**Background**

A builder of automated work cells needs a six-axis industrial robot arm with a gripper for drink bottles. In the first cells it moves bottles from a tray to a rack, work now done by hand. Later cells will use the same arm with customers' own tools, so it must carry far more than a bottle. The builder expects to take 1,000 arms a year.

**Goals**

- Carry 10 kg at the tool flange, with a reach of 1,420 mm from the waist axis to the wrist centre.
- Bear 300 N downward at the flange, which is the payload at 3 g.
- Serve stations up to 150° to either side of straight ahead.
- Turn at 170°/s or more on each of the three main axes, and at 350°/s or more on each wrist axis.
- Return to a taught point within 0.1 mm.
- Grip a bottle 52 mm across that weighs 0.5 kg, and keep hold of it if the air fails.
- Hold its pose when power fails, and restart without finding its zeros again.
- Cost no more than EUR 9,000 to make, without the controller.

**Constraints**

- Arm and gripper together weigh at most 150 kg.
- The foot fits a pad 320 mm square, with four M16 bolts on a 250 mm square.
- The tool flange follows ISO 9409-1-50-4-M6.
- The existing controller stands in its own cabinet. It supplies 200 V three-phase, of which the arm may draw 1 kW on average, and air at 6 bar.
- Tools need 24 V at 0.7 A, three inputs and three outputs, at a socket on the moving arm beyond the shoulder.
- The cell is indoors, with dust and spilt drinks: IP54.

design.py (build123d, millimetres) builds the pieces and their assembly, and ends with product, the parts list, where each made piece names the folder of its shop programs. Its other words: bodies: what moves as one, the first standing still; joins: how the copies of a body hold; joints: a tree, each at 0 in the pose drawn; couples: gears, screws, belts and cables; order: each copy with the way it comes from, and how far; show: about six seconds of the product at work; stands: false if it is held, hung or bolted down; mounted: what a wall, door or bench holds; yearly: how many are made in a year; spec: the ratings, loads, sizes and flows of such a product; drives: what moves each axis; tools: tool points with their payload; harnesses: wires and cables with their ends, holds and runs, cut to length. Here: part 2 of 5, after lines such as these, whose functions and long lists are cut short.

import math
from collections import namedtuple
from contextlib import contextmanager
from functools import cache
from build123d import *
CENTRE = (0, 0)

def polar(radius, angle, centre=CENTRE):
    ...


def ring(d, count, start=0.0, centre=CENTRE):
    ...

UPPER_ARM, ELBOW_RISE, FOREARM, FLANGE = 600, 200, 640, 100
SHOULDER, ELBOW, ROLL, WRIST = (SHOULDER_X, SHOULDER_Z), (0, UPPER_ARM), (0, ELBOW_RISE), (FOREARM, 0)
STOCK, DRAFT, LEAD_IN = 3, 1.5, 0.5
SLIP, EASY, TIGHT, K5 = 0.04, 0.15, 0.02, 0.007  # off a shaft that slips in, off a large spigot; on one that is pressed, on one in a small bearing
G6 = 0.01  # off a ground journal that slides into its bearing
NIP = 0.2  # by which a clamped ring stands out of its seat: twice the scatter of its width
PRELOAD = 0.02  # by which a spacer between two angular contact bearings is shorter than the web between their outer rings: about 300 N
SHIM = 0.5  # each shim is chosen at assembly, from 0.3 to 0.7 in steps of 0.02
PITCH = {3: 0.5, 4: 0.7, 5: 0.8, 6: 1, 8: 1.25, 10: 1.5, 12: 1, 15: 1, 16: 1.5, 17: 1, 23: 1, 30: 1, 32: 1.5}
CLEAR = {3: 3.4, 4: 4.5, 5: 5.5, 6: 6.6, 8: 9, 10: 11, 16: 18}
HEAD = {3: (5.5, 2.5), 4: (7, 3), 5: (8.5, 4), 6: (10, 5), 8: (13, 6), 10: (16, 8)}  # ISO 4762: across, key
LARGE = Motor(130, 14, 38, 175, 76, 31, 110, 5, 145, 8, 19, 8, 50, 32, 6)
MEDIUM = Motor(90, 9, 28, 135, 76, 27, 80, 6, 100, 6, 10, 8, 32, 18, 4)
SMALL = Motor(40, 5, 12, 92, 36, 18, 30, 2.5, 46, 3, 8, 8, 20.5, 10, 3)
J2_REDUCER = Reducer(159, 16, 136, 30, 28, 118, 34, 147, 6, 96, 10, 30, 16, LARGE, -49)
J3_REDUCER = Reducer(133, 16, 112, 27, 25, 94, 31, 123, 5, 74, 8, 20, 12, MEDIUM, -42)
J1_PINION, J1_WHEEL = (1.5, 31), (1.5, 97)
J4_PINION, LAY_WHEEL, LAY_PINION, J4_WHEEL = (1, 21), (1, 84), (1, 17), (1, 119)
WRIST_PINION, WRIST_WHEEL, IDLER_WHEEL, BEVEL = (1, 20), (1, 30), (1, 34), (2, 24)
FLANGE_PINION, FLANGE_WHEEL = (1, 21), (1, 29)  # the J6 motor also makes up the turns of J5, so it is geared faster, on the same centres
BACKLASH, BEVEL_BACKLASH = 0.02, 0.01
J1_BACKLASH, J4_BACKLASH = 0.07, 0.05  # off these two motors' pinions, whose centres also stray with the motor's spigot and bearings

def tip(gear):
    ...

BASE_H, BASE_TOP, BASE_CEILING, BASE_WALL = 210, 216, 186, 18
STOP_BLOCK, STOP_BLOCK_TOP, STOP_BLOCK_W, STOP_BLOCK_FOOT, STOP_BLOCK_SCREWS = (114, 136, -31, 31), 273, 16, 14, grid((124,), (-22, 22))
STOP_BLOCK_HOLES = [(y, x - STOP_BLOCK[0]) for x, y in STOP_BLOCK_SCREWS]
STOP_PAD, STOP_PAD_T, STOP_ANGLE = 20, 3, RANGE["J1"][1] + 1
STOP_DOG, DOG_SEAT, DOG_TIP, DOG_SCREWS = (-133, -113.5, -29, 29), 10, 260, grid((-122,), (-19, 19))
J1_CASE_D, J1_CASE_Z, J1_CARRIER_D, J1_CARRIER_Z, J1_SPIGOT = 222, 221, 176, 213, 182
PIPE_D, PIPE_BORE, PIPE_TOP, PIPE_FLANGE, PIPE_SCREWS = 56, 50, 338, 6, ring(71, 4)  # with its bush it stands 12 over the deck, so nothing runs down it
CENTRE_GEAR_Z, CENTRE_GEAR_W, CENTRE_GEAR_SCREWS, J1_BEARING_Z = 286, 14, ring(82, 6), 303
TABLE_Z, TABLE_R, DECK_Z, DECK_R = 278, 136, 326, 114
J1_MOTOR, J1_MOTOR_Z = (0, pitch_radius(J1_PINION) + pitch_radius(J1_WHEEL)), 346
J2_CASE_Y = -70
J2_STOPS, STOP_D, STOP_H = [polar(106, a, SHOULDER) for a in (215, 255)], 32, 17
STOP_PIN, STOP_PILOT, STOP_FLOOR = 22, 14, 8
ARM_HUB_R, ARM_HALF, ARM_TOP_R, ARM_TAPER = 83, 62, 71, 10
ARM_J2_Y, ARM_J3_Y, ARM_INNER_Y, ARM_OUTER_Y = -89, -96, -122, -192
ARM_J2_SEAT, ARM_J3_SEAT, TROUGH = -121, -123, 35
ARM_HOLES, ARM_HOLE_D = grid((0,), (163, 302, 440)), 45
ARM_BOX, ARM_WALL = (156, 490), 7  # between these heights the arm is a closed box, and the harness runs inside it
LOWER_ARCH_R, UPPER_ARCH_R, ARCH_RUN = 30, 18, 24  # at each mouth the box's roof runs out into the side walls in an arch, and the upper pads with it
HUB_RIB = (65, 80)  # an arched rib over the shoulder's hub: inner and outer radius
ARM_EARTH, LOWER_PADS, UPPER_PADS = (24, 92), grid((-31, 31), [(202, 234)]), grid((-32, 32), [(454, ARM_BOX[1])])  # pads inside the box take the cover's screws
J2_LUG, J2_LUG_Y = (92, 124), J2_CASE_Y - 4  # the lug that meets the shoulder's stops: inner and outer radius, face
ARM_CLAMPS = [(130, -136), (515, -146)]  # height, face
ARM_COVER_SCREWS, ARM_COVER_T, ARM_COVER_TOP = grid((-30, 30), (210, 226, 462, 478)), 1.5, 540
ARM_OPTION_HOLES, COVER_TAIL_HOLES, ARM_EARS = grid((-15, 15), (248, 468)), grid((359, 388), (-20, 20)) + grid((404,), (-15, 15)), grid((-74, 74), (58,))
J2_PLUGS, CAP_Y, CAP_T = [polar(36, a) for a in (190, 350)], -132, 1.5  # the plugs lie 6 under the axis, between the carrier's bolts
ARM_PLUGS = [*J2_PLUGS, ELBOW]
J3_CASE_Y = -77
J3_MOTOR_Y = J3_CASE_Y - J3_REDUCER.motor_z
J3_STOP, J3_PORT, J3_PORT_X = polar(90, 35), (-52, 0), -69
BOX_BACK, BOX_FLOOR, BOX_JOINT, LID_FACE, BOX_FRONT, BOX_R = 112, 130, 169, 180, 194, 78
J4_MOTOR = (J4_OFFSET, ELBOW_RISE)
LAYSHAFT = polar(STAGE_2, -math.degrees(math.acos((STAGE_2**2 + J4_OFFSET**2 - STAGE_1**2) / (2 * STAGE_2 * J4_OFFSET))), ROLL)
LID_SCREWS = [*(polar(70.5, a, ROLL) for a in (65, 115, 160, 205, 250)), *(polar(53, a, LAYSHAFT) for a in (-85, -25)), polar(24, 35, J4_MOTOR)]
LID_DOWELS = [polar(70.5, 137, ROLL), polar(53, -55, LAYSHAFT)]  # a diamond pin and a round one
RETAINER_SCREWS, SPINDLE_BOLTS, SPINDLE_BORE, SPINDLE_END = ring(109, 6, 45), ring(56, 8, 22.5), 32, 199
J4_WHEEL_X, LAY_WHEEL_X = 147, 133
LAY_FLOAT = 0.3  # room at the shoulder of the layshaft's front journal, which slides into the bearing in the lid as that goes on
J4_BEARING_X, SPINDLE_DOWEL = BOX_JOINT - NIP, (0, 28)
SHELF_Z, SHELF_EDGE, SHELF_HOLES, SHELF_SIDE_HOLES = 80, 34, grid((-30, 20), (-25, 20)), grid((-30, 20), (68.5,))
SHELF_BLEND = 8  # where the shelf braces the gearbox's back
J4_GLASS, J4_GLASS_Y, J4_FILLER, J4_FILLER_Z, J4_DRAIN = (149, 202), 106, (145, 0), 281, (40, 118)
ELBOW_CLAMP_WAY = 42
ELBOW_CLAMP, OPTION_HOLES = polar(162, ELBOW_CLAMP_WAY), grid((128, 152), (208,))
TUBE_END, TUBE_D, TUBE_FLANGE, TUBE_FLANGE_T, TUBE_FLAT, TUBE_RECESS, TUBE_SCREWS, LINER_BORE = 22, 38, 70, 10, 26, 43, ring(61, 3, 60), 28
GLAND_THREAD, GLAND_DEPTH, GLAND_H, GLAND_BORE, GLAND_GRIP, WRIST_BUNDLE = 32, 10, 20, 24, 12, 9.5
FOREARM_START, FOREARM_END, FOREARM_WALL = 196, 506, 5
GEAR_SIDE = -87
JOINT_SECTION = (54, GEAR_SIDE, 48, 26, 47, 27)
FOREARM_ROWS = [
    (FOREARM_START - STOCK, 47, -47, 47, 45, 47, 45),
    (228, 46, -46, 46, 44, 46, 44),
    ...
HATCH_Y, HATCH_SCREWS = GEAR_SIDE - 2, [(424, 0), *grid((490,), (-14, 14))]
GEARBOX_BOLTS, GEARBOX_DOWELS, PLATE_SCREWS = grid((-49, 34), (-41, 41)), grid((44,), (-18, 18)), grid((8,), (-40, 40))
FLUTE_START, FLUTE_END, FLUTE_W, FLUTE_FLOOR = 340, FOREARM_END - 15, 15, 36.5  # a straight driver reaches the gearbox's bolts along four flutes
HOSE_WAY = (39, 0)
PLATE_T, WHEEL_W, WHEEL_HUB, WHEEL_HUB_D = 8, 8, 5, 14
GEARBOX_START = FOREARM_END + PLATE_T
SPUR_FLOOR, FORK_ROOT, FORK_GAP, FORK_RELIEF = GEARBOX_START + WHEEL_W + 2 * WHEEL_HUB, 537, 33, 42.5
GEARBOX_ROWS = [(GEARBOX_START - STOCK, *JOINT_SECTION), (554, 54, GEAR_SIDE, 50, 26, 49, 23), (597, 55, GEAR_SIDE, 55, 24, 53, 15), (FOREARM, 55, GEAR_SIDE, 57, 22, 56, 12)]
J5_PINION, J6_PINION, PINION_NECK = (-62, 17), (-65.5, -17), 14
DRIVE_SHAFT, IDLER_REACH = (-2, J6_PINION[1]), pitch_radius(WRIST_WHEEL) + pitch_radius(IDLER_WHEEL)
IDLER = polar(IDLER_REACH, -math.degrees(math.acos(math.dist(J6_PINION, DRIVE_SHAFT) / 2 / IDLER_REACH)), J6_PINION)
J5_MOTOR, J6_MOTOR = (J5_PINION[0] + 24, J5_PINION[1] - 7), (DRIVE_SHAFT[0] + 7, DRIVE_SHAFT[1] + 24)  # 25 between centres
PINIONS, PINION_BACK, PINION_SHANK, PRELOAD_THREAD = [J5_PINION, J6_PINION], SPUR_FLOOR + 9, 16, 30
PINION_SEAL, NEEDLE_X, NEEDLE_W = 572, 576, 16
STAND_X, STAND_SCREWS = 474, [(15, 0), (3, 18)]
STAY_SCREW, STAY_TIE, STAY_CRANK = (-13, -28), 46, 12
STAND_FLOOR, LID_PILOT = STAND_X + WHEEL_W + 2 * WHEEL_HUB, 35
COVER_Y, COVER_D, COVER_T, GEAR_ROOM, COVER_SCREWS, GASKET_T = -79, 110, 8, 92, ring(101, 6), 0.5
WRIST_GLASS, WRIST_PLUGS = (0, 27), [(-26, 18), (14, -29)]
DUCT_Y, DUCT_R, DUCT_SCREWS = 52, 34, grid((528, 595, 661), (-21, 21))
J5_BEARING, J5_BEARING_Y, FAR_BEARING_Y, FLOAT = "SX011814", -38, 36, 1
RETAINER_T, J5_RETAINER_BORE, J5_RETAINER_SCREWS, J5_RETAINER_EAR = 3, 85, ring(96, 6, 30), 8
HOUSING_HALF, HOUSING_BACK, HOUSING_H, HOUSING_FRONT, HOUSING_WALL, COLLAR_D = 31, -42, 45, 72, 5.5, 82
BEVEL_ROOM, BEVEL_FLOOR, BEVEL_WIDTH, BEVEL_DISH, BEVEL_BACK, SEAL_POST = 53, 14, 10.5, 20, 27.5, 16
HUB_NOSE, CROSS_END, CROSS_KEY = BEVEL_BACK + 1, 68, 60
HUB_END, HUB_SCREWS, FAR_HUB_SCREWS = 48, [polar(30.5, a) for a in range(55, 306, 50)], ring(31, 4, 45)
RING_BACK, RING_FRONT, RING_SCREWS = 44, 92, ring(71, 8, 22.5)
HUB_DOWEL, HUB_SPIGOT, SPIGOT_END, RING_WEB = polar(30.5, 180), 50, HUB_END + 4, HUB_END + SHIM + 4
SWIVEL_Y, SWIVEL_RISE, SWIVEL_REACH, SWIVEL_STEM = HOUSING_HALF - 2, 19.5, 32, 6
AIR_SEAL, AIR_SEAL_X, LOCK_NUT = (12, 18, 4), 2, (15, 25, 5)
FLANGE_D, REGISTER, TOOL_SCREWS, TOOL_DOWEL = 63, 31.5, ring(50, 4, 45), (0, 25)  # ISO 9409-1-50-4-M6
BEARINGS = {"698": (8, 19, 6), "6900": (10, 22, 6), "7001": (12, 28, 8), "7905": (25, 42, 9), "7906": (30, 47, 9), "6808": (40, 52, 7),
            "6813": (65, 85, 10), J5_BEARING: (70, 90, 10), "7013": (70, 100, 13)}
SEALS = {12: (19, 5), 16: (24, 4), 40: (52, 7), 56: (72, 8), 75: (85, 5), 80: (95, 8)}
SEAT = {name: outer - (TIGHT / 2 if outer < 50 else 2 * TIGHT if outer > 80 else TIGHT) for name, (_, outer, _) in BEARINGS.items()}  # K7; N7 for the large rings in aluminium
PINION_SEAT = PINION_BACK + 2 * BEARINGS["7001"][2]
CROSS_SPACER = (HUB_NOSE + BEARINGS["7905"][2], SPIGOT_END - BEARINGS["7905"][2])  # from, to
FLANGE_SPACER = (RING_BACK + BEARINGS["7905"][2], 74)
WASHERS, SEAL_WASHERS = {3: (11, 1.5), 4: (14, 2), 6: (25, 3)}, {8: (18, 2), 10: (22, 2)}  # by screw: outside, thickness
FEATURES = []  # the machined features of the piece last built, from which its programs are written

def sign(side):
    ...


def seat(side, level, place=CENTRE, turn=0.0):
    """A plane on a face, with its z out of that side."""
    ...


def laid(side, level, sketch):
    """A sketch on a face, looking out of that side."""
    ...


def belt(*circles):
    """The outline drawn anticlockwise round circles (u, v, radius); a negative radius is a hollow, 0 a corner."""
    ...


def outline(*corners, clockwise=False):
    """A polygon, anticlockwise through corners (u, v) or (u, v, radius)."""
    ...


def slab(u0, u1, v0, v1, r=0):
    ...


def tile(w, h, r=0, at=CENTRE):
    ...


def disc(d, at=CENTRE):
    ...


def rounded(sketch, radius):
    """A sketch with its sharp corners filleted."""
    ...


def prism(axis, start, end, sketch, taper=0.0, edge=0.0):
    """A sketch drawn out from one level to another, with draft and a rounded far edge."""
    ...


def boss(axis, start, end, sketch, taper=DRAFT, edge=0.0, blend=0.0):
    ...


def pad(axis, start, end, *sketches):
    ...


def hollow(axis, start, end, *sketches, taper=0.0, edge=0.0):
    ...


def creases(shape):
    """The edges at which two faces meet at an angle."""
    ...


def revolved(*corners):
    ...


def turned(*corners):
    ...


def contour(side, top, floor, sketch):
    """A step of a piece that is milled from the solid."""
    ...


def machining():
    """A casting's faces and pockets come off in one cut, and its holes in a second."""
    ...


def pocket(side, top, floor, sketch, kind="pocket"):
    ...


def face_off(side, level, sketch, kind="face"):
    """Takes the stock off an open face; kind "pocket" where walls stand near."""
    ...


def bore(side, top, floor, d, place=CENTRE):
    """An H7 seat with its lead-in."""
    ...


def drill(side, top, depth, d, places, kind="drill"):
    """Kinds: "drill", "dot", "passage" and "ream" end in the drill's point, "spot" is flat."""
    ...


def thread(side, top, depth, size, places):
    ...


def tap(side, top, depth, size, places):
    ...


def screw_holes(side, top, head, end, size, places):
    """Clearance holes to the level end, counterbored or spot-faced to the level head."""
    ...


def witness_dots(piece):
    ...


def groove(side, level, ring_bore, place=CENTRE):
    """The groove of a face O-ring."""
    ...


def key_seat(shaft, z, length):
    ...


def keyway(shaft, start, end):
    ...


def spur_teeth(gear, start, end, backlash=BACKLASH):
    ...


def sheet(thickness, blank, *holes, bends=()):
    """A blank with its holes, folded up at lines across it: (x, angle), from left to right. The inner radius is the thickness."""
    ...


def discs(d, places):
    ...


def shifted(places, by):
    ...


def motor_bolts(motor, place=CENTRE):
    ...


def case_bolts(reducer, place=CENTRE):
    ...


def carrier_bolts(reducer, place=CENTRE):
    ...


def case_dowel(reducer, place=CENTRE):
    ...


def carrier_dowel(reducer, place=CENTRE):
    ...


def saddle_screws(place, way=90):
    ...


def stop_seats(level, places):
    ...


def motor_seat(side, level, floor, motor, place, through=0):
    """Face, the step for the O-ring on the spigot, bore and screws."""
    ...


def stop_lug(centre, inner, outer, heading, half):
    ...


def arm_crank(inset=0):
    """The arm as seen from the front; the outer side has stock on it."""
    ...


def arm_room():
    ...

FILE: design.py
@cache
def upper_arm_casting():
    plan = belt((0, 0, ARM_HUB_R), (ARM_HUB_R - 60, 62, 60), (ARM_HALF + 200, 215, -200), (ARM_HALF + 200, 490, -200), (*ELBOW, ARM_TOP_R),
                (-ARM_HALF - 200, 490, -200), (-ARM_HALF - 200, 215, -200), (60 - ARM_HUB_R, 62, 60))
    trough = belt((0, 0, 63), (TROUGH + 100, 200, -100), (TROUGH + 100, 520, -100), (*ELBOW, 50), (-TROUGH - 100, 520, -100), (-TROUGH - 100, 200, -100))
    floor = outline((ARM_J2_SEAT - 2, -100), (ARM_J2_SEAT - 2, 64, 20), (-108, 86, 20), (-110, 128, 40), (-131, 196, 60), (-131, 472, 60), (ARM_J3_SEAT - 2, 492, 40), (ARM_J3_SEAT - 2, 690), (-210, 690), (-210, -100))
    upper_mouth = outline((-TROUGH, ARM_BOX[1], UPPER_ARCH_R), (TROUGH, ARM_BOX[1], UPPER_ARCH_R), (TROUGH, ARM_COVER_TOP), (-TROUGH, ARM_COVER_TOP))
    with BuildPart() as arm:
        boss("Y", ARM_J2_Y, -200, plan, ARM_TAPER)
        add(arm_crank(), mode=Mode.INTERSECT)
        fillet(creases(arm.part), 4)
        roof = prism("Z", ARM_BOX[0], ARM_BOX[1] + ARCH_RUN + 5, slab(-90, 90, -220, -150)) - arm_crank(ARM_WALL + 3)
        add((prism("Y", -100, -200, trough, -DRAFT) & prism("X", -100, 100, floor)) - roof, mode=Mode.SUBTRACT)
        roof_end = faces().filter_by(Plane.XY).filter_by_position(Axis.Z, ARM_BOX[0] - 1, ARM_BOX[0] + 1)
        fillet(roof_end.edges().sort_by(SortBy.LENGTH)[:2], LOWER_ARCH_R)
        add(arm_room(), mode=Mode.SUBTRACT)
        boss("Y", -100, ARM_J2_Y + STOCK, disc(156))
        boss("Y", -105, ARM_J3_Y + STOCK, disc(130, ELBOW))
        boss("Y", -104, J2_LUG_Y, stop_lug(CENTRE, *J2_LUG, 90, 24), 3, 3, blend=4)
        boss("Y", -120, J3_CASE_Y - 4, stop_lug(ELBOW, 75, 101, -90, 23), 3, 3, blend=4)
        boss("Y", -104, ARM_J2_SEAT - 7, rounded((disc(2 * HUB_RIB[1]) - disc(2 * HUB_RIB[0])) & outline(CENTRE, polar(200, 38), polar(200, 142)), 5), 3, 3)
        for place in ARM_PLUGS:
            boss("Y", -118, CAP_Y - 2, disc(20, place), blend=3)
        for z, y in ARM_CLAMPS:
            boss("Y", -106, y - STOCK, tile(2 * TROUGH + (38 if z < 200 else 24), 18, 3, (0, z)))
        boss("Y", -104, ARM_J2_SEAT - STOCK, disc(16, ARM_EARTH))
        for place in ARM_EARS:
            boss("Y", ARM_J2_Y - 7, -128, tile(14, 18, 5, place), edge=2)
        for x, (low, high) in LOWER_PADS:
            boss("Y", ARM_OUTER_Y + 4, ARM_OUTER_Y + 16, slab(x - 9.5, x + 9.5, low, high, 4), edge=2)
        for x, (low, high) in UPPER_PADS:
            boss("Y", ARM_OUTER_Y + 4, ARM_OUTER_Y + 16, slab(x - 10.5, x + 10.5, low, high + ARCH_RUN, 4), edge=2, blend=3.5)
        add(prism("Y", -100, -200, upper_mouth, -DRAFT) & prism("Z", 0, UPPER_ARM, slab(-90, 90, -220, -160)), mode=Mode.SUBTRACT)
        hollow("Y", -137, -95, *discs(ARM_HOLE_D + 1, ARM_HOLES), taper=2)
        hollow("Y", ARM_J2_Y + STOCK, ARM_J2_Y - 8, disc(134), taper=2, edge=3)
        hollow("Y", ARM_J3_Y + STOCK, ARM_J3_Y - 5, disc(110, ELBOW), taper=2, edge=3)
    return arm.part


def make_upper_arm():
    with BuildPart() as arm, machining():
        add(upper_arm_casting())
        for reducer, place, level, case, bolt_seat in ((J2_REDUCER, CENTRE, ARM_J2_Y, J2_CASE_Y, ARM_J2_SEAT), (J3_REDUCER, ELBOW, ARM_J3_Y, J3_CASE_Y, ARM_J3_SEAT)):
            carrier = case - reducer.face
            face_off("+Y", level, disc(reducer.d + 1, place), "pocket")
            pocket("+Y", level, carrier + 4, disc(reducer.barrel + 4, place))
            bore("+Y", carrier + 4, carrier, reducer.output, place)
            pocket("+Y", carrier, carrier - 6, disc(reducer.circle - 16, place))
            groove("+Y", carrier, reducer.output - 8, place)
            drill("+Y", carrier, 11, reducer.screw - 2, [carrier_dowel(reducer, place)], "ream")
            washer, thick = SEAL_WASHERS[reducer.screw]
            drill("-Y", CAP_Y, bolt_seat + thick - CAP_Y, washer + 1, carrier_bolts(reducer, place), "spot")
            drill("-Y", bolt_seat + thick, carrier - bolt_seat, CLEAR[reducer.screw], carrier_bolts(reducer, place))
        drill("-Y", CAP_Y - 2, 2, 22, ARM_PLUGS, "spot")
        tap("-Y", CAP_Y, 25, 8, ARM_PLUGS)
        face_off("-Y", ARM_OUTER_Y, slab(-50, 50, 190, 545))
        tap("-Y", ARM_OUTER_Y, 11, 5, ARM_COVER_SCREWS + ARM_OPTION_HOLES)
        for z, y in ARM_CLAMPS:
            face_off("-Y", y, tile(2 * TROUGH, 40, 11, (0, z)), "pocket")
            tap("-Y", y, 12, 5, saddle_screws((0, z)))
        drill("-Y", ARM_J2_SEAT - STOCK, STOCK, 18, [ARM_EARTH], "spot")
        tap("-Y", ARM_J2_SEAT, 9, 4, [ARM_EARTH])
        witness_dots("Upper arm")
    return arm.part


# ---------------------------------------------------------------- elbow
def gearbox_plan(inset=0):
    return belt((*ROLL, BOX_R - inset), (*LAYSHAFT, 61 - inset), (*J4_MOTOR, 32 - inset))


@cache
def elbow_casting():
    with BuildPart() as casing:
        boss("X", BOX_JOINT + STOCK, BOX_BACK + 1, gearbox_plan(), 1, 6)
        boss("X", BOX_FLOOR, BOX_BACK - STOCK, tile(95, 95, 10, J4_MOTOR), blend=4)
        boss("X", BOX_FLOOR, BOX_BACK - STOCK, disc(TUBE_FLANGE + 3, ROLL))
        # neck, barrel of the reducer, gusset and shelf
        neck = outline((-48, -10, 10), (44, -54, 30), (124, 14, 30), (166, 120, 40), (166, 186, 8), (104, 186, 14), (92, 116, 40), (46, 76, 30), (-48, 76, 10))
        boss("Y", -62, -72, neck, edge=4, blend=4)
        boss("Y", -62, -54, neck, edge=3)
        boss("Y", J3_CASE_Y - STOCK, J3_MOTOR_Y - 5, disc(137), 3, 6, blend=4)
        boss("Y", -50, J3_MOTOR_Y + STOCK, tile(96, 96, 11), blend=4)
        boss("X", BOX_BACK + 1, 125, outline((-60, 22), (-50, 22, 5), (52, 100), (40, 130), (-60, 160)), 0)
        boss("Y", -58, SHELF_EDGE, outline((-46, 62, 3), (52, 62, 30), (128, 124, 3), (120, 136, 3), (46, 75, 30), (-46, 75, 3)), 1)
        fillet(edges(Select.NEW).filter_by_position(Axis.X, BOX_BACK, BOX_BACK + 2), SHELF_BLEND)
        for place in SHELF_HOLES:
            boss("Z", 64, SHELF_Z + STOCK, disc(20, place), blend=4)
        boss("Y", -50, J3_CASE_Y - STOCK, disc(STOP_D + 6, J3_STOP))
        boss("Y", -56, J3_CASE_Y - STOCK, belt(*((*place, 9) for place in saddle_screws(ELBOW_CLAMP, ELBOW_CLAMP_WAY))), blend=3)
        boss("Y", -66, J3_CASE_Y - STOCK, slab(BOX_BACK + 3, BOX_JOINT + 2, ELBOW_RISE - 16, ELBOW_RISE + 17, 5), blend=3)
        boss("X", -58, J3_PORT_X - STOCK, disc(20, J3_PORT))
        boss("Y", 90, J4_GLASS_Y + STOCK, disc(30, J4_GLASS), blend=2)
        boss("Z", 268, J4_FILLER_Z + STOCK, tile(40, 36, 8, J4_FILLER), blend=4)
        hollow("X", BOX_JOINT + STOCK, BOX_FLOOR + STOCK, gearbox_plan(18), taper=2, edge=3)
        hollow("X", BOX_BACK - STOCK, BOX_JOINT, disc(40, ROLL))
        hollow("Y", J3_CASE_Y - STOCK, -51, disc(J3_REDUCER.barrel - 6), taper=2, edge=3)
        hollow("Y", -60, 0, disc(MEDIUM.spigot - 6))
    return casing.part


def make_elbow_casing():
    with BuildPart() as casing, machining():
        add(elbow_casting())
        face_off("+X", BOX_JOINT, gearbox_plan(-2))
        pocket("+X", BOX_JOINT, BOX_FLOOR, gearbox_plan(15))
        bore("+X", BOX_FLOOR, BOX_BACK + 3, SEAT["6808"], ROLL)
        bore("+X", BOX_FLOOR, BOX_FLOOR - 6, SEAT["6900"], LAYSHAFT)
        drill("+X", BOX_FLOOR - 6, 1, 17, [LAYSHAFT], "spot")
        pocket("+X", BOX_FLOOR, BOX_BACK + 3, disc(26, J4_MOTOR))
        tap("+X", BOX_JOINT, 13, 5, LID_SCREWS)
        drill("+X", BOX_JOINT, 9, 5, LID_DOWELS, "ream")
        face_off("-X", BOX_BACK, disc(TUBE_FLANGE + 8, ROLL), "pocket")
        tap("-X", BOX_BACK, 11, 4, shifted(TUBE_SCREWS, ROLL))
        motor_seat("-X", BOX_BACK, BOX_BACK + MEDIUM.spigot_length + 1, MEDIUM, J4_MOTOR)
        pocket("+X", BOX_BACK + 3, BOX_BACK - STOCK - 1, disc(45, ROLL))
        drill("-X", J3_PORT_X - STOCK, STOCK, 22, [J3_PORT], "spot")
        tap("-X", J3_PORT_X, 16, 8, [J3_PORT])
        face_off("-Y", J3_CASE_Y, slab(-72, 172, -72, 220))
        bore("-Y", J3_CASE_Y, J3_CASE_Y + J3_REDUCER.back + 2, J3_REDUCER.barrel)
        tap("-Y", J3_CASE_Y, 17, J3_REDUCER.case_screw, case_bolts(J3_REDUCER))
        drill("-Y", J3_CASE_Y, 9, 5, [case_dowel(J3_REDUCER)], "ream")
        stop_seats(J3_CASE_Y, [J3_STOP])
        tap("-Y", J3_CASE_Y, 12, 5, saddle_screws(ELBOW_CLAMP, ELBOW_CLAMP_WAY))
        tap("-Y", J3_CASE_Y, 8, 6, OPTION_HOLES)
        motor_seat("+Y", J3_MOTOR_Y, J3_MOTOR_Y - 14, MEDIUM, CENTRE, 16)
        face_off("+Y", J4_GLASS_Y, disc(34, J4_GLASS), "pocket")
        tap("+Y", J4_GLASS_Y, 26, 16, [J4_GLASS])
        face_off("+Z", J4_FILLER_Z, tile(46, 42, 11, J4_FILLER), "pocket")
        tap("+Z", J4_FILLER_Z, 23, 8, [J4_FILLER])
        drill("+Z", SHELF_Z + STOCK, STOCK, 22, SHELF_HOLES, "spot")
        tap("+Z", SHELF_Z, 21, 8, SHELF_HOLES)
        tap("+Y", SHELF_EDGE, 6, 5, SHELF_SIDE_HOLES)
        witness_dots("Elbow casing")
    return casing.part


@cache
def lid_casting():
    with BuildPart() as lid:
        boss("X", BOX_JOINT - STOCK, LID_FACE + 1, gearbox_plan(), 2, 3)
        boss("X", LID_FACE, BOX_FRONT + STOCK, disc(146, ROLL), 40, blend=4)
        hollow("X", BOX_FRONT + STOCK, BOX_JOINT - STOCK, disc(86, ROLL), taper=2)
    return lid.part


def make_gearbox_lid():
    shoulder = J4_BEARING_X + BEARINGS["7013"][2]
    with BuildPart() as lid, machining():
        add(lid_casting())
        face_off("-X", BOX_JOINT, gearbox_plan(-2))
        bore("-X", BOX_JOINT, shoulder, BEARINGS["7013"][1], ROLL)
        bore("-X", shoulder, BOX_FRONT - 2, SEALS[80][0], ROLL)
        bore("-X", BOX_JOINT, BOX_JOINT + 6, SEAT["6900"], LAYSHAFT)
        drill("-X", BOX_JOINT + 6, 1, 17, [LAYSHAFT], "spot")
        tap("-X", BOX_JOINT, 9, 4, shifted(RETAINER_SCREWS, ROLL))
        drill("-X", BOX_JOINT, 8, 5, LID_DOWELS, "ream")
        face_off("+X", BOX_FRONT, disc(130, ROLL))
        pocket("+X", BOX_FRONT, BOX_FRONT - 3, disc(90, ROLL))
        drill("+X", BOX_FRONT, BOX_FRONT - LID_FACE + 1, HEAD[5][0] + 1, LID_SCREWS, "spot")
        drill("+X", LID_FACE + 2, 3, 18, [J4_DRAIN], "spot")
        drill("-X", BOX_JOINT, 11, CLEAR[5], LID_SCREWS)
        tap("-X", BOX_JOINT, 15, 8, [J4_DRAIN])
        witness_dots("Gearbox lid")
    return lid.part


# ---------------------------------------------------------------- forearm and wrist
def arm_section(left, right, left_h, left_r, right_h, right_r, wall=0):
    """Four round corners; both sides lean in from the parting at mid height."""
    lean = math.tan(math.radians(DRAFT))
    y0, z0, r0 = left - left_r - lean * (left_h - left_r), left_h - left_r, left_r - wall
    y1, z1, r1 = right + right_r + lean * (right_h - right_r), right_h - right_r, right_r - wall
    return belt((left - wall, 0, 0), (y0, z0, r0), (y1, z1, r1), (right + wall, 0, 0), (y1, -z1, r1), (y0, -z0, r0))


def hatch_plan(inset=0):
    return belt(*((x, z, r - inset) for (x, z), r in zip(HATCH_SCREWS, (11, 7, 7))))


def flutes(start, end):
    return [slab(start, end, y - FLUTE_W / 2, y + FLUTE_W / 2, 3.1) for y, _ in GEARBOX_BOLTS[::2]]


@cache
def forearm_skin():
    with BuildPart() as skin:
        loft([laid("+X", x, arm_section(*row)) for x, *row in FOREARM_ROWS])
        boss("Y", -78, HATCH_Y - STOCK, hatch_plan(-2), 4)
        for way in (-1, 1):
            hollow("Z", way * FLUTE_FLOOR, way * 52, *flutes(FLUTE_START, FLUTE_END - STOCK), taper=-2)
    return skin.part


@cache
def forearm_room():
    with BuildPart() as room:
        loft([laid("+X", x, arm_section(*row, FOREARM_WALL)) for x, *row in FOREARM_ROWS])
        add(prism("X", SPINDLE_END + 22, FLUTE_END, slab(-75, 60, -60, 60)), mode=Mode.INTERSECT)
        under = FLUTE_FLOOR - FOREARM_WALL + 0.5
        hollow("X", FLUTE_START - FOREARM_WALL, FOREARM_END, *(tile(FLUTE_W + 2 * FOREARM_WALL, 30, 5, (y, math.copysign(under + 15, z))) for y, z in GEARBOX_BOLTS))
        pad("X", FOREARM_START - STOCK, 230, disc(36))
        pad("X", FOREARM_END - 16, FOREARM_END + STOCK, belt((*DRIVE_SHAFT, 22.5), (*HOSE_WAY, 8), (22, 24, 7), (-55, 26.5, 5), (-55, -24, 5)))
        pad("Y", HATCH_Y - STOCK, -70, belt((441, 0, 8), (472, 0, 11)))
    return room.part


def make_forearm():
    with BuildPart() as forearm, machining():
        add(forearm_skin())
        add(forearm_room(), mode=Mode.SUBTRACT)
        face_off("-X", FOREARM_START, disc(100))
        bore("-X", FOREARM_START, SPINDLE_END, 80)
        tap("-X", SPINDLE_END, 17, 6, SPINDLE_BOLTS)
        drill("-X", SPINDLE_END, 9, 5, [SPINDLE_DOWEL], "ream")
        for d in (40, 68):  # the bolts' heads lie in oil
            groove("-X", SPINDLE_END, d)
        face_off("+X", FOREARM_END, slab(GEAR_SIDE - 4, 58, -52, 52))
        for side in ("+Z", "-Z"):
            for flute in flutes(FLUTE_END - 12, FLUTE_END):
                pocket(side, sign(side) * 49, sign(side) * FLUTE_FLOOR, flute)
        drill("+X", FOREARM_END, FOREARM_END - FLUTE_END + 1, CLEAR[5], GEARBOX_BOLTS)
        drill("+X", FOREARM_END, 8, 5, GEARBOX_DOWELS, "ream")
        face_off("-Y", HATCH_Y, slab(400, FOREARM_END + 2, -32, 32))
        tap("-Y", HATCH_Y, 13, 4, HATCH_SCREWS)
        witness_dots("Forearm")
    return forearm.part


def fork_gap():
    """Room for the wrist housing between the bearing bosses, and for its collar between the arms."""
    gap = prism("Z", -70, 70, slab(FORK_ROOT, 730, -FORK_RELIEF, FORK_RELIEF, 5))
    return gap - prism("Y", -FORK_RELIEF - 1, -FORK_GAP, disc(109, WRIST), 2, 3) - prism("Y", FORK_RELIEF + 1, FORK_GAP, disc(2 * DUCT_R - 2, WRIST), 2, 2)


@cache
def wrist_gearbox_casting():
    sections = [laid("+X", x, arm_section(*row)) for x, *row in GEARBOX_ROWS]
    with BuildPart() as gearbox:
        loft(sections)
        revolve(laid("+X", FOREARM, (arm_section(*GEARBOX_ROWS[-1][1:]) & slab(-100, 100, 0, 100)).faces()[0]), Axis((FOREARM, 0, 0), (0, 1, 0)), 180)
        add(fork_gap(), mode=Mode.SUBTRACT)
        duct = belt((*WRIST, DUCT_R), (FORK_ROOT + 26, 56, -20), (FORK_ROOT + 6, 80, 0), (500, 0, 0), (FORK_ROOT + 6, -80, 0), (FORK_ROOT + 26, -56, -20))
        hollow("Y", 0, 60, (slab(FORK_ROOT, 730, -65, 65) - duct).faces().sort_by(SortBy.AREA)[-1])
        hollow("Y", GEAR_SIDE - 6, 0, disc(78, WRIST))
        hollow("Y", 0, 60, disc(40, WRIST))
    return gearbox.part


def make_wrist_gearbox():
    wheel_room, floor, far_floor = tip(WRIST_WHEEL) / 2 + 1, NIP / 2 - HUB_END, FAR_BEARING_Y - FLOAT
    with BuildPart() as gearbox, machining():
        add(wrist_gearbox_casting())
        face_off("-X", GEARBOX_START, slab(GEAR_SIDE - 4, 58, -52, 52))
        pocket("-X", GEARBOX_START, SPUR_FLOOR, belt((*J5_PINION, wheel_room), (*J6_PINION, wheel_room), (DRIVE_SHAFT[0], -12, 13), (*J5_MOTOR, 13)))
        for gear, place in ((IDLER_WHEEL, IDLER), (WRIST_WHEEL, DRIVE_SHAFT)):
            pocket("-X", GEARBOX_START, SPUR_FLOOR, disc(tip(gear) + 2, place))
        for place in PINIONS:
            bore("-X", SPUR_FLOOR, PINION_BACK - 0.3, PRELOAD_THREAD - PITCH[PRELOAD_THREAD], place)
            bore("-X", PINION_BACK - 0.3, PINION_SEAT + SHIM, BEARINGS["7001"][1], place)
            bore("-X", PINION_SEAT + SHIM, NEEDLE_X + NEEDLE_W, SEALS[PINION_SHANK][0], place)
        thread("-X", SPUR_FLOOR, PINION_BACK - SPUR_FLOOR - 0.4, PRELOAD_THREAD, PINIONS)
        drill("-X", NEEDLE_X + NEEDLE_W, 13, PINION_SHANK + 2, PINIONS)
        tap("-X", GEARBOX_START, 18.5, 5, GEARBOX_BOLTS)
        drill("-X", GEARBOX_START, 8, 5, GEARBOX_DOWELS, "ream")
        drill("-X", GEARBOX_START, 16, 14, [HOSE_WAY])
        tap("-X", GEARBOX_START, 10, 4, PLATE_SCREWS)
        pocket("-Y", GEAR_SIDE - 1, COVER_Y, belt((*WRIST, COVER_D / 2 + 0.5), (FOREARM + 30, 0, 75)))
        pocket("-Y", COVER_Y, floor, disc(GEAR_ROOM, WRIST))
        drill("-Y", COVER_Y, floor - COVER_Y, J5_RETAINER_EAR + 0.5, shifted(J5_RETAINER_SCREWS, WRIST), "spot")
        tap("-Y", floor, 7, 3, shifted(J5_RETAINER_SCREWS, WRIST))
        bore("-Y", floor, J5_BEARING_Y, BEARINGS[J5_BEARING][1], WRIST)
        bore("-Y", J5_BEARING_Y, 1 - FORK_GAP, SEALS[75][0], WRIST)
        tap("-Y", COVER_Y, 10, 4, shifted(COVER_SCREWS, WRIST))
        face_off("+Y", DUCT_Y, slab(505, 680, -45, 45))
        pocket("+Y", DUCT_Y, FORK_RELIEF + 2.5, belt((527, 0, 9), (FOREARM - 46, 0, 9)))
        pocket("+Y", DUCT_Y, FORK_RELIEF + 2.5, belt((FOREARM - 46, 0, 3.5), (FOREARM - 22, 0, 3.5)))
        drill("+Y", FORK_RELIEF + 2.5, 6, 16, [(526, 0)], "spot")
        bore("+Y", DUCT_Y, far_floor, BEARINGS["6808"][1], WRIST)
        pocket("+Y", far_floor, FORK_GAP - 1, disc(48, WRIST))
        tap("+Y", DUCT_Y, 7, 3, DUCT_SCREWS)
        witness_dots("Wrist gearbox")
    return gearbox.part


def housing_room():
    """The oil room goes on round the post that holds the seals and the air's way."""
    back, top, post, front = HOUSING_BACK + HOUSING_WALL, HOUSING_H - HOUSING_WALL - 1, SEAL_POST, SEAL_POST + 10
    half = [(back, -top, 11), (front, -top, 6), (front, -post, 3), (-post, -post, 6)]
    return prism("Y", 5 - BEVEL_FLOOR, HOUSING_HALF - HOUSING_WALL - 2, outline(*half, *((x, -z, r) for x, z, r in half[::-1])))

@cache
def wrist_housing_casting():
    side = outline((HOUSING_BACK, -HOUSING_H, 16), (30, -HOUSING_H, 60), (66, -36, 6), (66, 36, 6), (30, HOUSING_H, 60), (HOUSING_BACK, HOUSING_H, 16))
    with BuildPart() as housing:
        for way, d in ((-1, 76), (1, 50)):
            boss("Y", 0, way * (HOUSING_HALF - 0.5), side, edge=5)
            boss("Y", way * 20, way * (HOUSING_HALF + 2), disc(d))
        add(seat("+X", 0).location * revolved((0, 58), (COLLAR_D, 58, 2), (COLLAR_D, HOUSING_FRONT + STOCK), (0, HOUSING_FRONT + STOCK)))
        hollow("X", HOUSING_FRONT + STOCK, BEVEL_FLOOR + STOCK, disc(BEVEL_ROOM - 6), taper=2, edge=3)
        add(housing_room(), mode=Mode.SUBTRACT)
    return housing.part


def make_wrist_housing():
    with BuildPart() as housing, machining():
        add(wrist_housing_casting())
        face_off("+X", HOUSING_FRONT, disc(COLLAR_D + 2))
        bore("+X", HOUSING_FRONT, BEVEL_FLOOR, BEVEL_ROOM)
        bore("+X", BEVEL_FLOOR, BEVEL_FLOOR - SEALS[12][1], SEALS[12][0])
        bore("+X", BEVEL_FLOOR - SEALS[12][1], AIR_SEAL_X, AIR_SEAL[1])
        drill("+X", AIR_SEAL_X, 6, 14, [CENTRE], "spot")
        groove("+X", HOUSING_FRONT, 56)
        tap("+X", HOUSING_FRONT, 10, 4, RING_SCREWS)
        face_off("-Y", -HOUSING_HALF, disc(80), "pocket")
        bore("-Y", -HOUSING_HALF, -BEVEL_FLOOR, BEVEL_ROOM)
        groove("-Y", -HOUSING_HALF, 68)
        tap("-Y", -HOUSING_HALF, 11.5, 4, HUB_SCREWS)
        drill("-Y", -HOUSING_HALF, 9, 4, [HUB_DOWEL], "ream")
        face_off("+Y", HOUSING_HALF, disc(54), "pocket")
        bore("+Y", HOUSING_HALF, HOUSING_HALF - 2, 40)
        tap("+Y", SWIVEL_Y, 7, 5, [CENTRE])
        drill("+Y", SWIVEL_Y, SWIVEL_Y - 5, 2.5, [CENTRE, (AIR_SEAL_X + AIR_SEAL[2] + 1.4, 0)])  # the air's way, and a vent between air seal and oil seal
        tap("+Y", HOUSING_HALF - 2, 8, 3, FAR_HUB_SCREWS)
        witness_dots("Wrist housing")
    return housing.part


# ---------------------------------------------------------------- gears and shafts
def make_cable_pipe():
    low = J1_CARRIER_Z - PIPE_FLANGE
    with BuildPart() as pipe:
        turned((PIPE_BORE, low, 2), (84, low, 0.5), (84, J1_CARRIER_Z, 0.5), (PIPE_D, J1_CARRIER_Z), (PIPE_D, PIPE_TOP, 1), (PIPE_BORE, PIPE_TOP, 1))
        drill("-Z", low, PIPE_FLANGE + 0.5, CLEAR[5], PIPE_SCREWS)
    return pipe.part


def make_centre_gear():
    low, high, journal = CENTRE_GEAR_Z, CENTRE_GEAR_Z + CENTRE_GEAR_W, BEARINGS["6813"][0]
    with BuildPart() as gear:
        turned((66, low, 0.5), (tip(J1_WHEEL), low, 0.5), (tip(J1_WHEEL), high, 0.5), (70, high), (70, J1_BEARING_Z), (journal + TIGHT, J1_BEARING_Z),
               (journal + TIGHT, J1_BEARING_Z + 9.5, 0.5), (58, J1_BEARING_Z + 9.5, 0.5), (58, low + 4), (66, low + 4))
        screw_holes("+Z", high, high - 6, low, 5, CENTRE_GEAR_SCREWS)
        spur_teeth(J1_WHEEL, low, high)
    return gear.part


def make_waist_pinion():
    start, floor, end = LARGE.shoulder, LARGE.shaft_end + 0.5, J1_MOTOR_Z - CENTRE_GEAR_Z + 1
    teeth = end - CENTRE_GEAR_W - 2
    with BuildPart() as pinion:
        turned((LARGE.shaft, start, 0.5), (32, start, 0.5), (32, teeth), (tip(J1_PINION), teeth, 0.5), (tip(J1_PINION), end, 0.5), (27, end, 0.5), (27, floor), (LARGE.shaft, floor))
        keyway(LARGE.shaft, start, floor)
        spur_teeth(J1_PINION, teeth, end, J1_BACKLASH)
    return pinion.part


def hub_gear(gear, shaft, hub_d, hub, width, nose=0.3, backlash=BACKLASH):
    with BuildPart() as wheel:
        turned((shaft, 0, 0.3), (hub_d, 0, nose), (hub_d, hub), (tip(gear), hub, 0.3), (tip(gear), hub + width, 0.3), (shaft, hub + width, 0.3))
        keyway(shaft, 0, hub + width)
        spur_teeth(gear, hub, hub + width, backlash)
    return wheel.part


def make_roll_pinion():
    return hub_gear(J4_PINION, MEDIUM.shaft, 18, 12, MEDIUM.shaft_end + 0.5 - MEDIUM.shoulder - 12, backlash=J4_BACKLASH)


def make_wrist_pinion():
    return hub_gear(WRIST_PINION, SMALL.shaft, WHEEL_HUB_D, WHEEL_HUB, WHEEL_W)


def make_wrist_wheel():
    """The hub is chamfered to bear on the inner ring of a 698 bearing alone."""
    return hub_gear(WRIST_WHEEL, SMALL.shaft, WHEEL_HUB_D, WHEEL_HUB, WHEEL_W, nose=1.25)


def make_flange_pinion():
    return hub_gear(FLANGE_PINION, SMALL.shaft, WHEEL_HUB_D, WHEEL_HUB, WHEEL_W)


def make_flange_wheel():
    """Its hub is chamfered like that of the wrist wheel."""
    return hub_gear(FLANGE_WHEEL, SMALL.shaft, WHEEL_HUB_D, WHEEL_HUB, WHEEL_W, nose=1.25)


def make_idler():
    seat_d = SEAT["698"]
    with BuildPart() as idler:
        turned((16, 0, 0.3), (tip(IDLER_WHEEL), 0, 0.3), (tip(IDLER_WHEEL), WHEEL_W, 0.3), (seat_d, WHEEL_W, 0.3), (seat_d, 2), (16, 2))
        spur_teeth(IDLER_WHEEL, 0, WHEEL_W)
    return idler.part


def make_idler_pin():
    shoulder, end = WHEEL_HUB + 2, WHEEL_HUB + WHEEL_W - 0.5
    with BuildPart() as pin:
        turned((0, -7.5), (8 + TIGHT, -7.5, 0.5), (8 + TIGHT, 0), (11, 0), (11, shoulder), (8 + K5, shoulder), (8 + K5, end, 0.3), (0, end))
        for side, level in (("-Z", -7.5), ("+Z", end)):
            tap(side, level, 7, 3, [CENTRE])
    return pin.part


def make_layshaft():
    start, collar, end = BOX_FLOOR - 6, LAY_WHEEL_X + 10, BOX_JOINT + 6
    first, last = J4_WHEEL_X - 2, J4_WHEEL_X + 16
    with BuildPart() as shaft:
        turned((0, start), (10 + K5, start, 0.5), (10 + K5, BOX_FLOOR), (12 + TIGHT, BOX_FLOOR, 0.3), (12 + TIGHT, collar), (14, collar), (14, first), (tip(LAY_PINION), first, 0.3),
               (tip(LAY_PINION), last, 0.3), (13, last), (13, BOX_JOINT - LAY_FLOAT), (10 - G6, BOX_JOINT - LAY_FLOAT), (10 - G6, end, 0.5), (0, end))
        key_seat(12, LAY_WHEEL_X + 4.5, 8)
        spur_teeth(LAY_PINION, first, last)
    return shaft.part


def make_lay_wheel():
    with BuildPart() as wheel:
        turned((12, 0, 0.3), (tip(LAY_WHEEL), 0, 0.3), (tip(LAY_WHEEL), 10, 0.3), (12, 10, 0.3))
        drill("+Z", 10, 10.5, 18, ring(48, 6, 30))
        keyway(12, 0, 10)
        spur_teeth(LAY_WHEEL, 0, 10)
    return wheel.part


def make_roll_wheel():
    front = J4_WHEEL_X + 14
    with BuildPart() as wheel:
        turned((42, J4_WHEEL_X, 0.5), (tip(J4_WHEEL), J4_WHEEL_X, 0.5), (tip(J4_WHEEL), front, 0.5), (80, front), (80, J4_BEARING_X, 0.5), (42, J4_BEARING_X, 1))
        screw_holes("-Z", J4_WHEEL_X, J4_WHEEL_X + 7, BOX_JOINT, 6, SPINDLE_BOLTS)
        drill("-Z", J4_WHEEL_X, 14.5, 13, ring(95, 16))
        spur_teeth(J4_WHEEL, J4_WHEEL_X, front)
    return wheel.part


def make_roll_spindle():
    """The front bearing locates it; its tail floats in the rear one, which a shoulder keeps in its seat."""
    tail, shoulder = BOX_BACK - 2, J4_BEARING_X + BEARINGS["7013"][2]
    with BuildPart() as spindle:
        turned((SPINDLE_BORE, tail, 2), (40 - G6, tail, 1), (40 - G6, BOX_FLOOR), (42 - SLIP, BOX_FLOOR, 0.3), (42 - SLIP, BOX_JOINT), (70, BOX_JOINT, 0.5), (70, shoulder),
               (80 - SLIP, shoulder, 1), (80 - SLIP, SPINDLE_END, 0.5), (SPINDLE_BORE, SPINDLE_END, 2))
        drill("+Z", SPINDLE_END, SPINDLE_END - BOX_JOINT + 0.5, CLEAR[6], SPINDLE_BOLTS)
        drill("+Z", SPINDLE_END, 9, 5, [SPINDLE_DOWEL], "ream")
    return spindle.part


def make_spindle_liner():
    """The harness slides on it, and touches neither the spindle nor the forearm's mouth."""
    tail, end = BOX_BACK - 2, SPINDLE_END + 24
    with BuildPart() as liner:
        turned((LINER_BORE, tail - 3, 2), (38, tail - 3, 0.5), (38, tail), (SPINDLE_BORE + 4 * TIGHT, tail), (SPINDLE_BORE + 4 * TIGHT, tail + 30), (SPINDLE_BORE - EASY, tail + 32),
               (SPINDLE_BORE - EASY, end, 0.3), (LINER_BORE, end, 1))
    return liner.part


def tube_flat():
    return slab(TUBE_FLAT, TUBE_FLAT + 24, -TUBE_FLANGE / 2, TUBE_FLANGE / 2, 8.1)


def make_harness_tube():
    """Its flange covers the spindle's tail and keeps the liner in; a flat clears the motor."""
    face, core = BOX_BACK - GASKET_T, GLAND_THREAD - PITCH[GLAND_THREAD]
    back = face - TUBE_FLANGE_T
    with BuildPart() as tube:
        turned((core, TUBE_END, 0.8), (TUBE_D, TUBE_END, 0.5), (TUBE_D, back, 3), (TUBE_FLANGE, back, 0.5), (TUBE_FLANGE, face, 0.3), (TUBE_RECESS, face, 0.3), (TUBE_RECESS, face - 5.5), (core, face - 5.5, 1))
        pocket("+Z", face, back - 0.5, tube_flat())
        drill("+Z", face, TUBE_FLANGE_T + 0.5, CLEAR[4], TUBE_SCREWS)
        thread("-Z", TUBE_END, GLAND_DEPTH + 4, GLAND_THREAD, [CENTRE])
    return tube.part


def make_drive_shaft():
    start, end = STAND_X + WHEEL_HUB + 0.5, GEARBOX_START + WHEEL_HUB + WHEEL_W - 0.5
    wheel, journal = SMALL.shaft - SLIP / 2, BEARINGS["698"][0] + K5
    with BuildPart() as shaft:
        turned((0, start), (wheel, start, 0.3), (wheel, STAND_FLOOR), (journal, STAND_FLOOR + 0.5), (journal, STAND_FLOOR + 6), (11, STAND_FLOOR + 6), (11, GEARBOX_START - 6),
               (journal, GEARBOX_START - 6), (journal, GEARBOX_START - 0.5), (wheel, GEARBOX_START), (wheel, end, 0.3), (0, end))
        for side, level in (("-Z", start), ("+Z", end)):
            tap(side, level, 9, 3, [CENTRE])
            key_seat(8, level - sign(side) * 6, SMALL.key_length)
    return shaft.part


def spacer_tube(inner, outer, length):
    with BuildPart() as spacer:
        turned((inner, 0), (outer, 0, 0.2), (outer, length, 0.2), (inner, length))
    return spacer.part


def make_cross_spacer():
    """Shorter than the hub's web: the draw bolt pulls both inner rings onto it, which preloads the bearings back to back."""
    return spacer_tube(25.2, 30, CROSS_SPACER[1] - CROSS_SPACER[0] - PRELOAD)


def make_flange_spacer():
    """Shorter than the bearing ring's web: the lock nut pulls both inner rings onto it, which preloads the bearings back to back."""
    length = FLANGE_SPACER[1] - FLANGE_SPACER[0] - PRELOAD
    with BuildPart() as spacer:
        turned((25.2, 0), (30, 0, 0.2), (30, length - 8), (35, length - 4), (35, length, 0.2), (25.2, length))
    return spacer.part


def make_ring_shim():
    """Sets the J5 ring gear's depth of mesh. It lies under the whole bolt circle, on the hub and on the bearing's inner ring."""
    with BuildPart() as shim:
        sheet(SHIM, disc(76), disc(HUB_SPIGOT + 0.6), *discs(CLEAR[4], [*HUB_SCREWS, HUB_DOWEL]))
    return shim.part


def make_wheel_spacer():
    return spacer_tube(8.2, 16, PINION_BACK - SPUR_FLOOR)


def make_preload_ring():
    """Clamps a hypoid pinion's matched bearings on the shim that sets its mounting distance, and takes its thrust."""
    back, nose = SPUR_FLOOR + 0.5, PINION_BACK - 2
    with BuildPart() as nut:
        turned((17, back, 0.3), (PRELOAD_THREAD, back, 0.6), (PRELOAD_THREAD, nose, 0.6), (27.5, nose), (27.5, PINION_BACK, 0.2), (23, PINION_BACK), (23, nose), (17, nose))
        FEATURES.append(dict(kind="thread", d=PRELOAD_THREAD, start=nose, end=back))
        drill("-Z", back, 4, 3, ring(23, 2))  # for a pin spanner
    return nut.part


def make_wrist_hub():
    """The face for the ring gear is flush with the inner ring of the J5 bearing."""
    nose, shoulder, journal, seat_d = HUB_NOSE, -J5_BEARING_Y, BEARINGS[J5_BEARING][0] + TIGHT, SEAT["7905"]
    with BuildPart() as hub:
        turned((seat_d, nose, 0.5), (BEVEL_ROOM - SLIP, nose, 0.5), (BEVEL_ROOM - SLIP, HOUSING_HALF), (75, HOUSING_HALF, 1), (75, shoulder), (journal, shoulder), (journal, HUB_END, 0.5),
               (HUB_SPIGOT - K5, HUB_END), (HUB_SPIGOT - K5, SPIGOT_END, 0.3), (seat_d, SPIGOT_END, 0.5), (seat_d, CROSS_SPACER[1]), (38, CROSS_SPACER[1]), (38, CROSS_SPACER[0]), (seat_d, CROSS_SPACER[0]))
        drill("+Z", HUB_END, HUB_END - HOUSING_HALF + 0.5, CLEAR[4], HUB_SCREWS)
        drill("+Z", HUB_END, HUB_END - HOUSING_HALF + 1.5, 4, [HUB_DOWEL], "ream")
    return hub.part


def make_hose_hub():
    d, _, width = BEARINGS["6808"]
    start, flange = HOUSING_HALF - 2, FAR_BEARING_Y + width
    with BuildPart() as hub:
        turned((22, start, 0.3), (d - SLIP / 2, start, 0.5), (d - SLIP / 2, FAR_BEARING_Y - 1), (d + K5, FAR_BEARING_Y - 0.5), (d + K5, flange), (44, flange), (44, flange + 1.5, 0.3), (22, flange + 1.5, 0.5))
        screw_holes("+Z", flange + 1.5, FAR_BEARING_Y + 3, start, 3, FAR_HUB_SCREWS)
    return hub.part


def make_bearing_ring():
    rear, front, seal = BEARINGS["7905"][1] - TIGHT, BEARINGS["7906"][1] - TIGHT, SEALS[40][0]
    with BuildPart() as housing:
        turned((rear, RING_BACK, 0.5), (BEVEL_ROOM - SLIP, RING_BACK, 1), (BEVEL_ROOM - SLIP, HOUSING_FRONT), (COLLAR_D, HOUSING_FRONT, 0.5), (COLLAR_D, RING_FRONT, 1), (seal, RING_FRONT, 0.5),
               (seal, 84), (front, 84, 0.5), (front, FLANGE_SPACER[1]), (38, FLANGE_SPACER[1]), (38, FLANGE_SPACER[0]), (rear, FLANGE_SPACER[0]))
        screw_holes("+Z", RING_FRONT, HOUSING_FRONT + 12, HOUSING_FRONT, 4, RING_SCREWS)
        witness_dots("Bearing ring")
    return housing.part


def make_tool_flange():
    back, nut, start = RING_FRONT + 1, LOCK_NUT[0], BEVEL_FLOOR + 0.5
    with BuildPart() as flange:
        turned((8, AIR_SEAL_X - 1.5, 0.5), (12, AIR_SEAL_X - 1.5, 0.8), (12, start), (nut, start, 0.7), (nut, BEVEL_DISH), (nut - 1.5, BEVEL_DISH), (nut - 1.5, BEVEL_DISH + 2),
               (20 - SLIP / 2, BEVEL_DISH + 2, 0.3), (20 - SLIP / 2, RING_BACK + 0.5),
               (25 + K5, RING_BACK + 0.5, 0.5), (25 + K5, FLANGE_SPACER[1] + 0.5), (30 + K5, FLANGE_SPACER[1] + 0.5, 0.5), (30 + K5, 83),
               (35, 83), (35, 83.5), (40, 83.5, 0.5), (40, back), (FLANGE_D, back, 0.3), (FLANGE_D, FLANGE, 0.5), (REGISTER, FLANGE, 0.5), (REGISTER, FLANGE - 5), (8, FLANGE - 5, 0.3))
        FEATURES.append(dict(kind="thread", d=nut, start=start, end=BEVEL_DISH))
        key_seat(20, 34, 16)
        tap("+Z", FLANGE, 9.5, 6, TOOL_SCREWS)
        drill("+Z", FLANGE, 9, 6, [TOOL_DOWEL], "ream")
        witness_dots("Tool flange")
    return flange.part


def make_motor_plate():
    with BuildPart() as plate:
        contour("+X", GEARBOX_START, FOREARM_END, arm_section(*JOINT_SECTION))
        bore("+X", GEARBOX_START, FOREARM_END - 0.5, SEAT["698"], DRIVE_SHAFT)
        drill("+X", GEARBOX_START, PLATE_T + 1.5, 8, [IDLER], "ream")
        drill("+X", GEARBOX_START, PLATE_T + 1.5, 5, GEARBOX_DOWELS, "ream")
        drill("+X", GEARBOX_START, PLATE_T + 0.5, CLEAR[6], GEARBOX_BOLTS)
        drill("+X", GEARBOX_START, PLATE_T + 0.5, 14, [HOSE_WAY])
        screw_holes("+X", GEARBOX_START, GEARBOX_START - 4.5, FOREARM_END, 4, STAND_SCREWS)
        bore("-X", FOREARM_END, GEARBOX_START + 0.5, SMALL.spigot, J5_MOTOR)
        tap("-X", FOREARM_END, PLATE_T + 1.5, 3, motor_bolts(SMALL, J5_MOTOR))
        screw_holes("-X", FOREARM_END, FOREARM_END + 4.5, GEARBOX_START, 4, PLATE_SCREWS)
    return plate.part


def stand_plan(head):
    a, b, _, d = motor_bolts(SMALL, J6_MOTOR)
    ears = [(*d, 4.5), (*a, 4.5), (*b, 4.5)]
    return belt((*DRIVE_SHAFT, 20.5), *ears, (-24.5, 6, -8)) if head else belt((*DRIVE_SHAFT, 13), *ears)


def make_motor_stand():
    a, b, _, d = motor_bolts(SMALL, J6_MOTOR)
    with BuildPart() as stand:
        contour("+X", FOREARM_END + 2, FOREARM_END, disc(BEARINGS["698"][1] - SLIP, DRIVE_SHAFT))
        contour("+X", FOREARM_END, STAND_FLOOR + 4, stand_plan(False))
        contour("+X", STAND_FLOOR + 4, STAND_X, stand_plan(True))
        drill("+X", FOREARM_END + 2, FOREARM_END - STAND_FLOOR, 15, [DRIVE_SHAFT])
        tap("+X", FOREARM_END, 11, 4, STAND_SCREWS)
        pocket("-X", STAND_X, STAND_FLOOR, belt((*DRIVE_SHAFT, tip(FLANGE_WHEEL) / 2 + 1), (*J6_MOTOR, tip(FLANGE_PINION) / 2 + 1)))
        bore("-X", STAND_FLOOR, STAND_FLOOR + 6, SEAT["698"], DRIVE_SHAFT)
        bore("-X", STAND_X, STAND_X + 3, LID_PILOT, J6_MOTOR)
        tap("-X", STAND_X, 9, 3, [a, b, d])
    return stand.part


def make_stand_lid():
    a, b, c, d = motor_bolts(SMALL, J6_MOTOR)
    back = STAND_X - PLATE_T
    with BuildPart() as lid:
        contour("+X", STAND_X + 2.5, STAND_X, disc(LID_PILOT - K5, J6_MOTOR))  # the pilot keeps the gears' centres
        contour("+X", STAND_X, back, stand_plan(True))
        bore("+X", STAND_X + 2.5, back - 0.5, SMALL.spigot, J6_MOTOR)
        drill("-X", back, PLATE_T + 0.5, CLEAR[3], [a, b, d])
        tap("-X", back, PLATE_T + 1.5, 3, [c])
        tap("-X", back, PLATE_T + 2, 5, [STAY_SCREW])
    return lid.part


# ---------------------------------------------------------------- covers and plates
def make_wrist_cover():
    with BuildPart() as cover:
        turned((0, 0), (COVER_D, 0, 0.3), (COVER_D, 3), (COVER_D - 6, 6), (COVER_D - 20, COVER_T), (0, COVER_T))
        screw_holes("+Z", COVER_T, 3.5, 0, 4, COVER_SCREWS)
        tap("+Z", COVER_T, COVER_T + 3, 16, [WRIST_GLASS])
        drill("+Z", COVER_T, 1, 18, WRIST_PLUGS, "spot")
        tap("+Z", COVER_T - 1, COVER_T + 2, 8, WRIST_PLUGS)
    return cover.part


def make_wrist_gasket():
    with BuildPart() as gasket:
        sheet(GASKET_T, disc(COVER_D), disc(GEAR_ROOM), *discs(CLEAR[4], COVER_SCREWS))
    return gasket.part


def make_tube_gasket():
    with BuildPart() as gasket:
        sheet(GASKET_T, disc(TUBE_FLANGE), tube_flat(), disc(TUBE_RECESS), *discs(CLEAR[4], TUBE_SCREWS))
    return gasket.part


def make_bearing_retainer():
    with BuildPart() as retainer:
        sheet(RETAINER_T, disc(120), disc(92), *discs(CLEAR[4], RETAINER_SCREWS))
    return retainer.part


def make_wrist_retainer():
    """Clamps the outer ring of the J5 bearing on its shoulder."""
    plan = rounded(disc(GEAR_ROOM - 0.5) + discs(J5_RETAINER_EAR, J5_RETAINER_SCREWS), 0.3)
    with BuildPart() as retainer:
        sheet(RETAINER_T, plan, disc(J5_RETAINER_BORE), *discs(CLEAR[3], J5_RETAINER_SCREWS))
    return retainer.part


def make_forearm_hatch(thickness=CAP_T):
    with BuildPart() as hatch:
        sheet(thickness, hatch_plan(), *discs(CLEAR[4], HATCH_SCREWS))
    return hatch.part


def make_hatch_gasket():
    return make_forearm_hatch(GASKET_T)


def make_duct_cover(thickness=CAP_T):
    with BuildPart() as cover:
        sheet(thickness, belt((*WRIST, DUCT_R), (521, 24, 6), (521, -24, 6)), *discs(CLEAR[3], DUCT_SCREWS))
    return cover.part


def make_duct_gasket():
    return make_duct_cover(GASKET_T)


def make_stop_collar():
    """Its pilot takes the blow, and its screw only keeps it in."""
    room, pin_d, rim = HEAD[8][0] + 1, STOP_PIN - SLIP, STOP_H - 2
    with BuildPart() as collar:
        turned((CLEAR[8], -STOP_PILOT, 0.3), (pin_d, -STOP_PILOT, 0.5), (pin_d, rim), (STOP_D - 6, rim), (STOP_D - 6, STOP_H, 0.5), (room, STOP_H, 0.3), (room, STOP_FLOOR), (CLEAR[8], STOP_FLOOR))
    return collar.part


def make_stop_block():
    """The waist's stop, which the dog under the turret meets from either side."""
    back, front, right, left = STOP_BLOCK
    foot, half = BASE_TOP + STOP_BLOCK_FOOT, STOP_BLOCK_W / 2
    plan = outline((right, BASE_TOP, 2), (left, BASE_TOP, 2), (left, foot, 1), (half, foot, 5), (half, STOP_BLOCK_TOP, 1), (-half, STOP_BLOCK_TOP, 1), (-half, foot, 5), (right, foot, 1))
    with BuildPart() as block:
        sheet(front - back, plan)
        drill("+Y", foot, STOP_BLOCK_FOOT + 5, CLEAR[10], STOP_BLOCK_HOLES)
    return block.part


def make_stop_dog():
    """Its foot fills a pocket in the turret, whose ends take the blow. Its flanks meet the pads flat."""
    outer, inner, right, left = STOP_DOG
    lean, top = math.radians(180 - STOP_ANGLE), TABLE_Z + DOG_SEAT
    wide, narrow = (-x * math.tan(lean) - (STOP_BLOCK_W / 2 + STOP_PAD_T) / math.cos(lean) for x in (outer, inner))
    with BuildPart() as dog:
        contour("-Z", DOG_TIP, TABLE_Z, outline((outer, -wide, 1), (inner, -narrow, 1), (inner, narrow, 1), (outer, wide, 1)))
        contour("-Z", TABLE_Z, top, slab(outer, inner, right + SLIP / 2, left - SLIP / 2, 4.5))
        screw_holes("-Z", TABLE_Z, top - DOG_SEAT / 2, top, 8, DOG_SCREWS)
    return dog.part


def make_shoulder_cap():
    with BuildPart() as cap:
        sheet(CAP_T, disc(124), *discs(CLEAR[8], J2_PLUGS))
    return cap.part


def make_elbow_cap():
    with BuildPart() as cap:
        sheet(CAP_T, disc(98), disc(CLEAR[8]))
    return cap.part


def make_nameplate():
    with BuildPart() as plate:
        sheet(0.5, tile(64, 26, 2))
    return plate.part
